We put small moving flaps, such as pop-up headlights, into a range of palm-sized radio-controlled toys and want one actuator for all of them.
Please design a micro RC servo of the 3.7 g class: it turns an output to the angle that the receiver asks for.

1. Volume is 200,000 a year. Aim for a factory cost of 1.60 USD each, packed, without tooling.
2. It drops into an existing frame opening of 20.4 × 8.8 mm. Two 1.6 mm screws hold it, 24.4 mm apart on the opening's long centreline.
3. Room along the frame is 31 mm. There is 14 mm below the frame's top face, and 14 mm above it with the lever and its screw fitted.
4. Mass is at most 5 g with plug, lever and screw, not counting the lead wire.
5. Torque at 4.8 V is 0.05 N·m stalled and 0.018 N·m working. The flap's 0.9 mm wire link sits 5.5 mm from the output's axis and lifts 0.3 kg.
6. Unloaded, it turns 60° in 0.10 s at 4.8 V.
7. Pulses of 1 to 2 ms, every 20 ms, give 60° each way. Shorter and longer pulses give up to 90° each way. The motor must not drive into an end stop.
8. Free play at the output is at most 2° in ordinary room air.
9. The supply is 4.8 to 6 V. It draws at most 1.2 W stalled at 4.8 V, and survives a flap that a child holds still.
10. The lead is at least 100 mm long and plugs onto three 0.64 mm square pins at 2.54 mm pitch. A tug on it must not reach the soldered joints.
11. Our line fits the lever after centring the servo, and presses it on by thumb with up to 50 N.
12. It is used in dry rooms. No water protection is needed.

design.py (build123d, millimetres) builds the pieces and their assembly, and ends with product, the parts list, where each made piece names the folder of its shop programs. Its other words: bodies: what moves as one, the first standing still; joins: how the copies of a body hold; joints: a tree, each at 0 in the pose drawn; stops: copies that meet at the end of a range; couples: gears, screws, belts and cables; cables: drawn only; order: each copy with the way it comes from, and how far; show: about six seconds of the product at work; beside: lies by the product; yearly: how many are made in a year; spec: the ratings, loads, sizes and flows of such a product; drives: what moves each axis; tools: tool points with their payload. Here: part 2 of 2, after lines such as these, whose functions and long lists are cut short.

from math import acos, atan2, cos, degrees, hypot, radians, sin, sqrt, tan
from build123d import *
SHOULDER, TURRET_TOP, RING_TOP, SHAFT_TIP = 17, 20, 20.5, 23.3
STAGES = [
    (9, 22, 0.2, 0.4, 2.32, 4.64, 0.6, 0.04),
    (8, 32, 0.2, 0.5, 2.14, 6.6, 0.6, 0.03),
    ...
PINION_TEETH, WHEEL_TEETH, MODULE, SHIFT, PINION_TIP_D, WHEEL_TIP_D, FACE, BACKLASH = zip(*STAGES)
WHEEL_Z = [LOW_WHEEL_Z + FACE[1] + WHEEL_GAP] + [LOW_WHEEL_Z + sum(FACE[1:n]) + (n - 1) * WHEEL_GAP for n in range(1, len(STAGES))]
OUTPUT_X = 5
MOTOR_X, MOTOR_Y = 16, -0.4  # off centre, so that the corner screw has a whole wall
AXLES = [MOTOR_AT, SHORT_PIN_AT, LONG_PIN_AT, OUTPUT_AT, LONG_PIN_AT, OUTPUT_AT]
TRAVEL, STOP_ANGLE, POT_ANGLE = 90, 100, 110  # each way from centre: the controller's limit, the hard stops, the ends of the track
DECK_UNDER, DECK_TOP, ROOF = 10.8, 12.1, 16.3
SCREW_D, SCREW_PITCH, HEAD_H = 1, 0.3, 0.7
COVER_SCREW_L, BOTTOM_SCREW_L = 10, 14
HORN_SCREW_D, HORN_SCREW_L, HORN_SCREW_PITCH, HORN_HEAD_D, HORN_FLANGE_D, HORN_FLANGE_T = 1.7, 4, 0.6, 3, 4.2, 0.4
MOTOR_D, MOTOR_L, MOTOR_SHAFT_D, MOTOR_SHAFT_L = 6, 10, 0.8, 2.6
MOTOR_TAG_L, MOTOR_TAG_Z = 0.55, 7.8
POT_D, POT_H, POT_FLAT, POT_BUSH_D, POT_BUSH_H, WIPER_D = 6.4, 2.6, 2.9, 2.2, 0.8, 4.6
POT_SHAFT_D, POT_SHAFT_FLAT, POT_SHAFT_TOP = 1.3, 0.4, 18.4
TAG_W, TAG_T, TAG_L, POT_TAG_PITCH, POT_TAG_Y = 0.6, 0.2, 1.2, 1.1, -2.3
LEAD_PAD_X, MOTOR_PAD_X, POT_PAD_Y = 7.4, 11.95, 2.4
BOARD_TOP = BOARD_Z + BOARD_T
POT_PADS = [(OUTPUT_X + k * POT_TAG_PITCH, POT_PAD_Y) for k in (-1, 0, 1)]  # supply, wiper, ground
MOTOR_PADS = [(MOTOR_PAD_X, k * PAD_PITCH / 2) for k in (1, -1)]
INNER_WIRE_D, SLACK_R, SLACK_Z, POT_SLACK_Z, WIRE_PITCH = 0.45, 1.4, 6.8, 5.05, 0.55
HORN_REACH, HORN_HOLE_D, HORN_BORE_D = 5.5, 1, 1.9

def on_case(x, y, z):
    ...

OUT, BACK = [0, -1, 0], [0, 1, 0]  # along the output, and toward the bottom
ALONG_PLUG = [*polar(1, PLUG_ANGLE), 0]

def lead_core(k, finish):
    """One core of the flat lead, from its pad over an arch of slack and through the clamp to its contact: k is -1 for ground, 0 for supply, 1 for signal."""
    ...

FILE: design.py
def pot_wire(k, finish):
    """From tag k of the potentiometer round a loop of slack to its pad; the three loops lie one above the other."""
    tag_x, pad_x, z = OUTPUT_X + k * POT_TAG_PITCH, POT_PADS[1 - k][0], POT_SLACK_Z + k * WIRE_PITCH
    turn_x = OUTPUT_X + POT_TAG_PITCH + SLACK_R
    way = [((tag_x, POT_TAG_Y, DECK_UNDER - POT_H - TAG_L), BACK), ((turn_x, POT_TAG_Y, z), [1, 0, 0]),
           ((turn_x - POT_TAG_Y, 0, z), [0, 0, 1]), ((turn_x, POT_PAD_Y, z), [-1, 0, 0]), ((pad_x, POT_PAD_Y, BOARD_TOP), BACK)]
    return {"d": INNER_WIRE_D, "finish": finish, "through": [["case", on_case(*at), heading] for at, heading in way]}


def motor_wire(pad, finish):
    """From a tag of the motor to its pad, with a loop of slack so that the board can be soldered outside the case."""
    x, y = MOTOR_X - MOTOR_D / 2 - MOTOR_TAG_L + INNER_WIRE_D / 2, MOTOR_Y + pad[1]
    way = [((x, y, DECK_UNDER - MOTOR_TAG_Z), OUT), ((x, y, SLACK_Z), OUT), ((x - SLACK_R, y, SLACK_Z + SLACK_R), [-1, 0, 0]),
           ((x - 2 * SLACK_R, y, SLACK_Z), BACK), ((*pad, BOARD_TOP), BACK)]
    return {"d": INNER_WIRE_D, "finish": finish, "through": [["case", on_case(*at), heading] for at, heading in way]}


def tapping_screw(d, length, pitch, head="pan head"):
    thread = {"male": True, "d": d, "pitch": -pitch, "from": [0, 0, 0], "to": [0, 0, -length]}
    return {"bought": f"thread-forming screw {d} x {length}, {head}, cross recess", "material": "steel", "finish": "nickel", "threads": [thread]}


def made(folder, material, finish):
    return {"folder": folder, "material": material, "finish": finish}


MOTOR = "coreless DC motor 0610, 4.8 V, 20 ohm, 0.24 A and 0.39 mN m stalled, 24000 rpm, knurled shaft"
POTENTIOMETER = f"servo potentiometer 5 kohm, {2 * POT_ANGLE} deg, {POT_D} mm, {POT_SHAFT_D} mm hard brass shaft"
CASE_BLACK, GEAR_WHITE = "#2c2c2e plastic", "#f2f2ee plastic"
TRAIN = [("rotor", "Motor pinion-1"), ("first gear", "First gear-1"), ("second gear", "Second gear-1"),
         ("third gear", "Third gear-1"), ("fourth gear", "Fourth gear-1"), ("output", "Output gear-1")]
CONTACTS = [f"Socket contact-{n}" for n in (1, 2, 3)]

product = {
    "name": "Sub-micro RC servo 3.7 g",
    "yearly": 200000,  # an estimate: the same servo goes into many toys
    "pieces": {
        "Gear cover": made("gear_cover", "ABS", CASE_BLACK),
        "Middle case": made("middle_case", "ABS", CASE_BLACK),
        "Bottom cap": made("bottom_cap", "ABS", CASE_BLACK),
        "Motor pinion": made("motor_pinion", "acetal (POM)", GEAR_WHITE),
        "First gear": made("first_gear", "acetal (POM)", GEAR_WHITE),
        "Second gear": made("second_gear", "acetal (POM)", GEAR_WHITE),
        "Third gear": made("third_gear", "acetal (POM)", GEAR_WHITE),
        "Fourth gear": made("fourth_gear", "acetal (POM)", GEAR_WHITE),
        "Output gear": made("output_gear", "acetal (POM)", GEAR_WHITE),
        "Long pin": made("long_pin", "spring steel", "steel"),
        "Short pin": made("short_pin", "spring steel", "steel"),
        "Control board": made("control_board", "FR4", "green plastic"),
        "Label": made("label", "PET", "#1e1c1c plastic"),
        "Horn": made("horn", "PA6", GEAR_WHITE),
        "Motor stator": {"bought": MOTOR, "material": "steel", "finish": "nickel", "grams": 1.15},
        "Motor rotor": {"bought": MOTOR, "material": "steel", "finish": "copper", "grams": 0.2},  # a copper winding on a steel shaft
        "Potentiometer body": {"bought": POTENTIOMETER, "material": "PBT-GF30", "finish": "black plastic", "grams": 0.2},
        "Potentiometer shaft": {"bought": POTENTIOMETER, "material": "brass", "finish": "brass", "grams": 0.12},
        "Cover screw": tapping_screw(SCREW_D, COVER_SCREW_L, SCREW_PITCH),
        "Bottom screw": tapping_screw(SCREW_D, BOTTOM_SCREW_L, SCREW_PITCH),
        "Horn screw": tapping_screw(HORN_SCREW_D, HORN_SCREW_L, HORN_SCREW_PITCH, "flanged head"),
        "Plug housing": {"bought": "JR servo plug housing, 3 ways at 2.54 mm", "material": "PA6", "finish": "#3a3a3c plastic", "grams": 0.2},
        "Socket contact": {"bought": "crimp socket contact for 0.64 mm pins, 3 A", "material": "phosphor bronze", "finish": "gold", "grams": 0.07},
    },
    "bodies": {
        "case": ["Middle case-1"],
        "output": ["Output gear-1", "Potentiometer shaft-1"],
        **{body: [copy] for body, copy in TRAIN[1:-1]},
        "rotor": ["Motor rotor-1", "Motor pinion-1"],
    },
    "joins": [
        # The pins are only pushed in: the floors of their seats in deck and cover keep them there
        ["Long pin-1", "Middle case-1", "press"],
        ["Short pin-1", "Middle case-1", "press"],
        ["Motor stator-1", "Middle case-1", "glue"],
        ["Potentiometer body-1", "Middle case-1", "glue"],
        ["Motor pinion-1", "Motor rotor-1", "press"],
        ["Output gear-1", "Potentiometer shaft-1", "press"],  # a light push on the flat; cover and collar keep the gear in place
        ["Label-1", "Middle case-1", "glue"],  # its own adhesive, which also sticks to cover and cap
        *[[contact, "Plug housing-1", "snap"] for contact in CONTACTS],
    ],
    "joints": [
        {"name": "output", "type": "hinge", "on": "case", "moves": "output", "at": on_case(OUTPUT_X, 0, TURRET_TOP), "axis": OUT, "range": [-TRAVEL, TRAVEL]},
        # The third gear runs on the potentiometer's shaft, which turns with the output; it is listed on the case
        *[{"name": body, "type": "hinge", "on": "case", "moves": body, "at": on_case(*AXLES[n], WHEEL_Z[max(n - 1, 0)]), "axis": OUT}
          for n, (body, _) in enumerate(TRAIN[:-1])],
    ],
    "stops": [{"joint": "output", "at": end, "between": ["Output gear-1", "Gear cover-1"]} for end in (-STOP_ANGLE, STOP_ANGLE)],
    "couples": [{"follows": TRAIN[n][0], "drive": TRAIN[n + 1][0], "ratio": -WHEEL_TEETH[n] / PINION_TEETH[n], "between": [TRAIN[n][1], TRAIN[n + 1][1]]}
                for n in reversed(range(len(STAGES)))],
    # 224:1 at 90% a stage, less 3% lost in the bridge: 0.05 N m stalled, about a third of it for work, and 0.1 s for 60 degrees
    "drives": [{"joint": "output", "by": ["Motor stator-1", "Motor rotor-1"], "rated": 0.018, "peak": 0.05, "speed": 600, "brake": False}],
    "tools": [{"on": "Output gear-1", "at": on_case(OUTPUT_X - HORN_REACH, 0, SHAFT_TIP), "payload_kg": 0.3}],
    # Supply rail: 4.8 to 6 V from the receiver, 0.24 A stalled at 4.8 V, on the red and brown cores to J1.
    # Logic rail: 3.3 V, 6 mA, from regulator U3 (18 V at most) to controller U1, the bridge's inputs and the potentiometer.
    # Pulses come on the yellow core to U1: 1 to 2 ms are 60 degrees each way, and it follows longer and shorter ones as far as TRAVEL.
    # R2 holds the yellow core low while the receiver doesn't drive it.
    # Motor: bridge chip U2 (11 V, 1.8 A, with dead time and cut-outs for current and heat) through the two wires on M1.
    # Potentiometer: ends on the logic rail, wiper to U1's converter, three wires on RV1.
    # There is no brake, fuse or stop button: without pulses the motor draws nothing, and U1 cuts a stall back to the working torque after a second.
    "cables": [
        lead_core(-1, "#6e3a2e plastic"), lead_core(0, "#d8382a plastic"), lead_core(1, "#e6b035 plastic"),
        pot_wire(1, "red plastic"), pot_wire(0, "white plastic"), pot_wire(-1, "black plastic"),
        *[motor_wire(pad, f"{colour} plastic") for pad, colour in zip(MOTOR_PADS, ("red", "blue"))],
    ],
    "order": [
        {"put": ["Middle case-1"]},
        {"put": ["Long pin-1", "Short pin-1"], "from": OUT, "travel": 10},
        {"group": "motor", "steps": [{"put": ["Motor stator-1", "Motor rotor-1"]}, {"put": ["Motor pinion-1"], "from": OUT, "travel": 5}]},
        {"put": ["@motor"], "from": BACK, "travel": 15},
        {"put": ["Potentiometer body-1", "Potentiometer shaft-1"], "from": BACK, "travel": 20},
        # Teeth and axles are greased as they go on; the grease is not drawn
        *[{"put": [copy], "from": OUT, "travel": 12} for _, copy in (TRAIN[2], TRAIN[1], *TRAIN[3:])],
        {"put": ["Gear cover-1"], "from": OUT, "travel": 15},
        {"put": ["Cover screw-1", "Cover screw-2"], "from": OUT, "travel": 15},
        # The lead is fed through the cap's shaft and all eight wires are soldered before the board goes in; the steps leave wires out
        {"put": ["Control board-1"], "from": BACK, "travel": 8},
        {"put": ["Bottom cap-1"], "from": BACK, "travel": 8},
        {"put": ["Bottom screw-1", "Bottom screw-2"], "from": BACK, "travel": 18},
        # On the tester, a jig holds the output at centre while the first 1.5 ms pulses come: U1 trims its clock and stores neutral
        {"put": ["Label-1"], "from": [0, 0, -1], "travel": 5},
        {"group": "plug", "steps": [{"put": ["Plug housing-1"]}, {"put": CONTACTS, "from": [-v for v in ALONG_PLUG], "travel": 15}]},
        {"put": ["@plug"], "from": [0, 0, 1], "travel": 10},
        {"put": ["Horn-1", "Horn screw-1"], "from": [0, 0, 1], "travel": 10},
    ],
    "beside": ["Horn-1", "Horn screw-1"],
    "show": [
        {"move": {"output": 60}, "seconds": 1},
        {"move": {"output": -60}, "seconds": 1.5},
        {"move": {"output": TRAVEL}, "seconds": 1.2},
        {"move": {"output": -TRAVEL}, "seconds": 1.5},
        {"move": {"output": 0}, "seconds": 1},
    ],
    # 4.0 g for the servo, with 0.1 g for chips, solder, inner wires, glue and grease, and 0.7 g for plug, horn and horn screw
    "spec": {"grams": 4.7, "volts": 4.8, "watts": 1.2, "loads": [
        {"joint": "output", "newton_metres": 0.05},  # stalled
        {"on": "Output gear-1", "newtons": 50, "way": BACK, "at": on_case(OUTPUT_X, 0, SHAFT_TIP)},  # a thumb pushes the horn on
    ]},
}
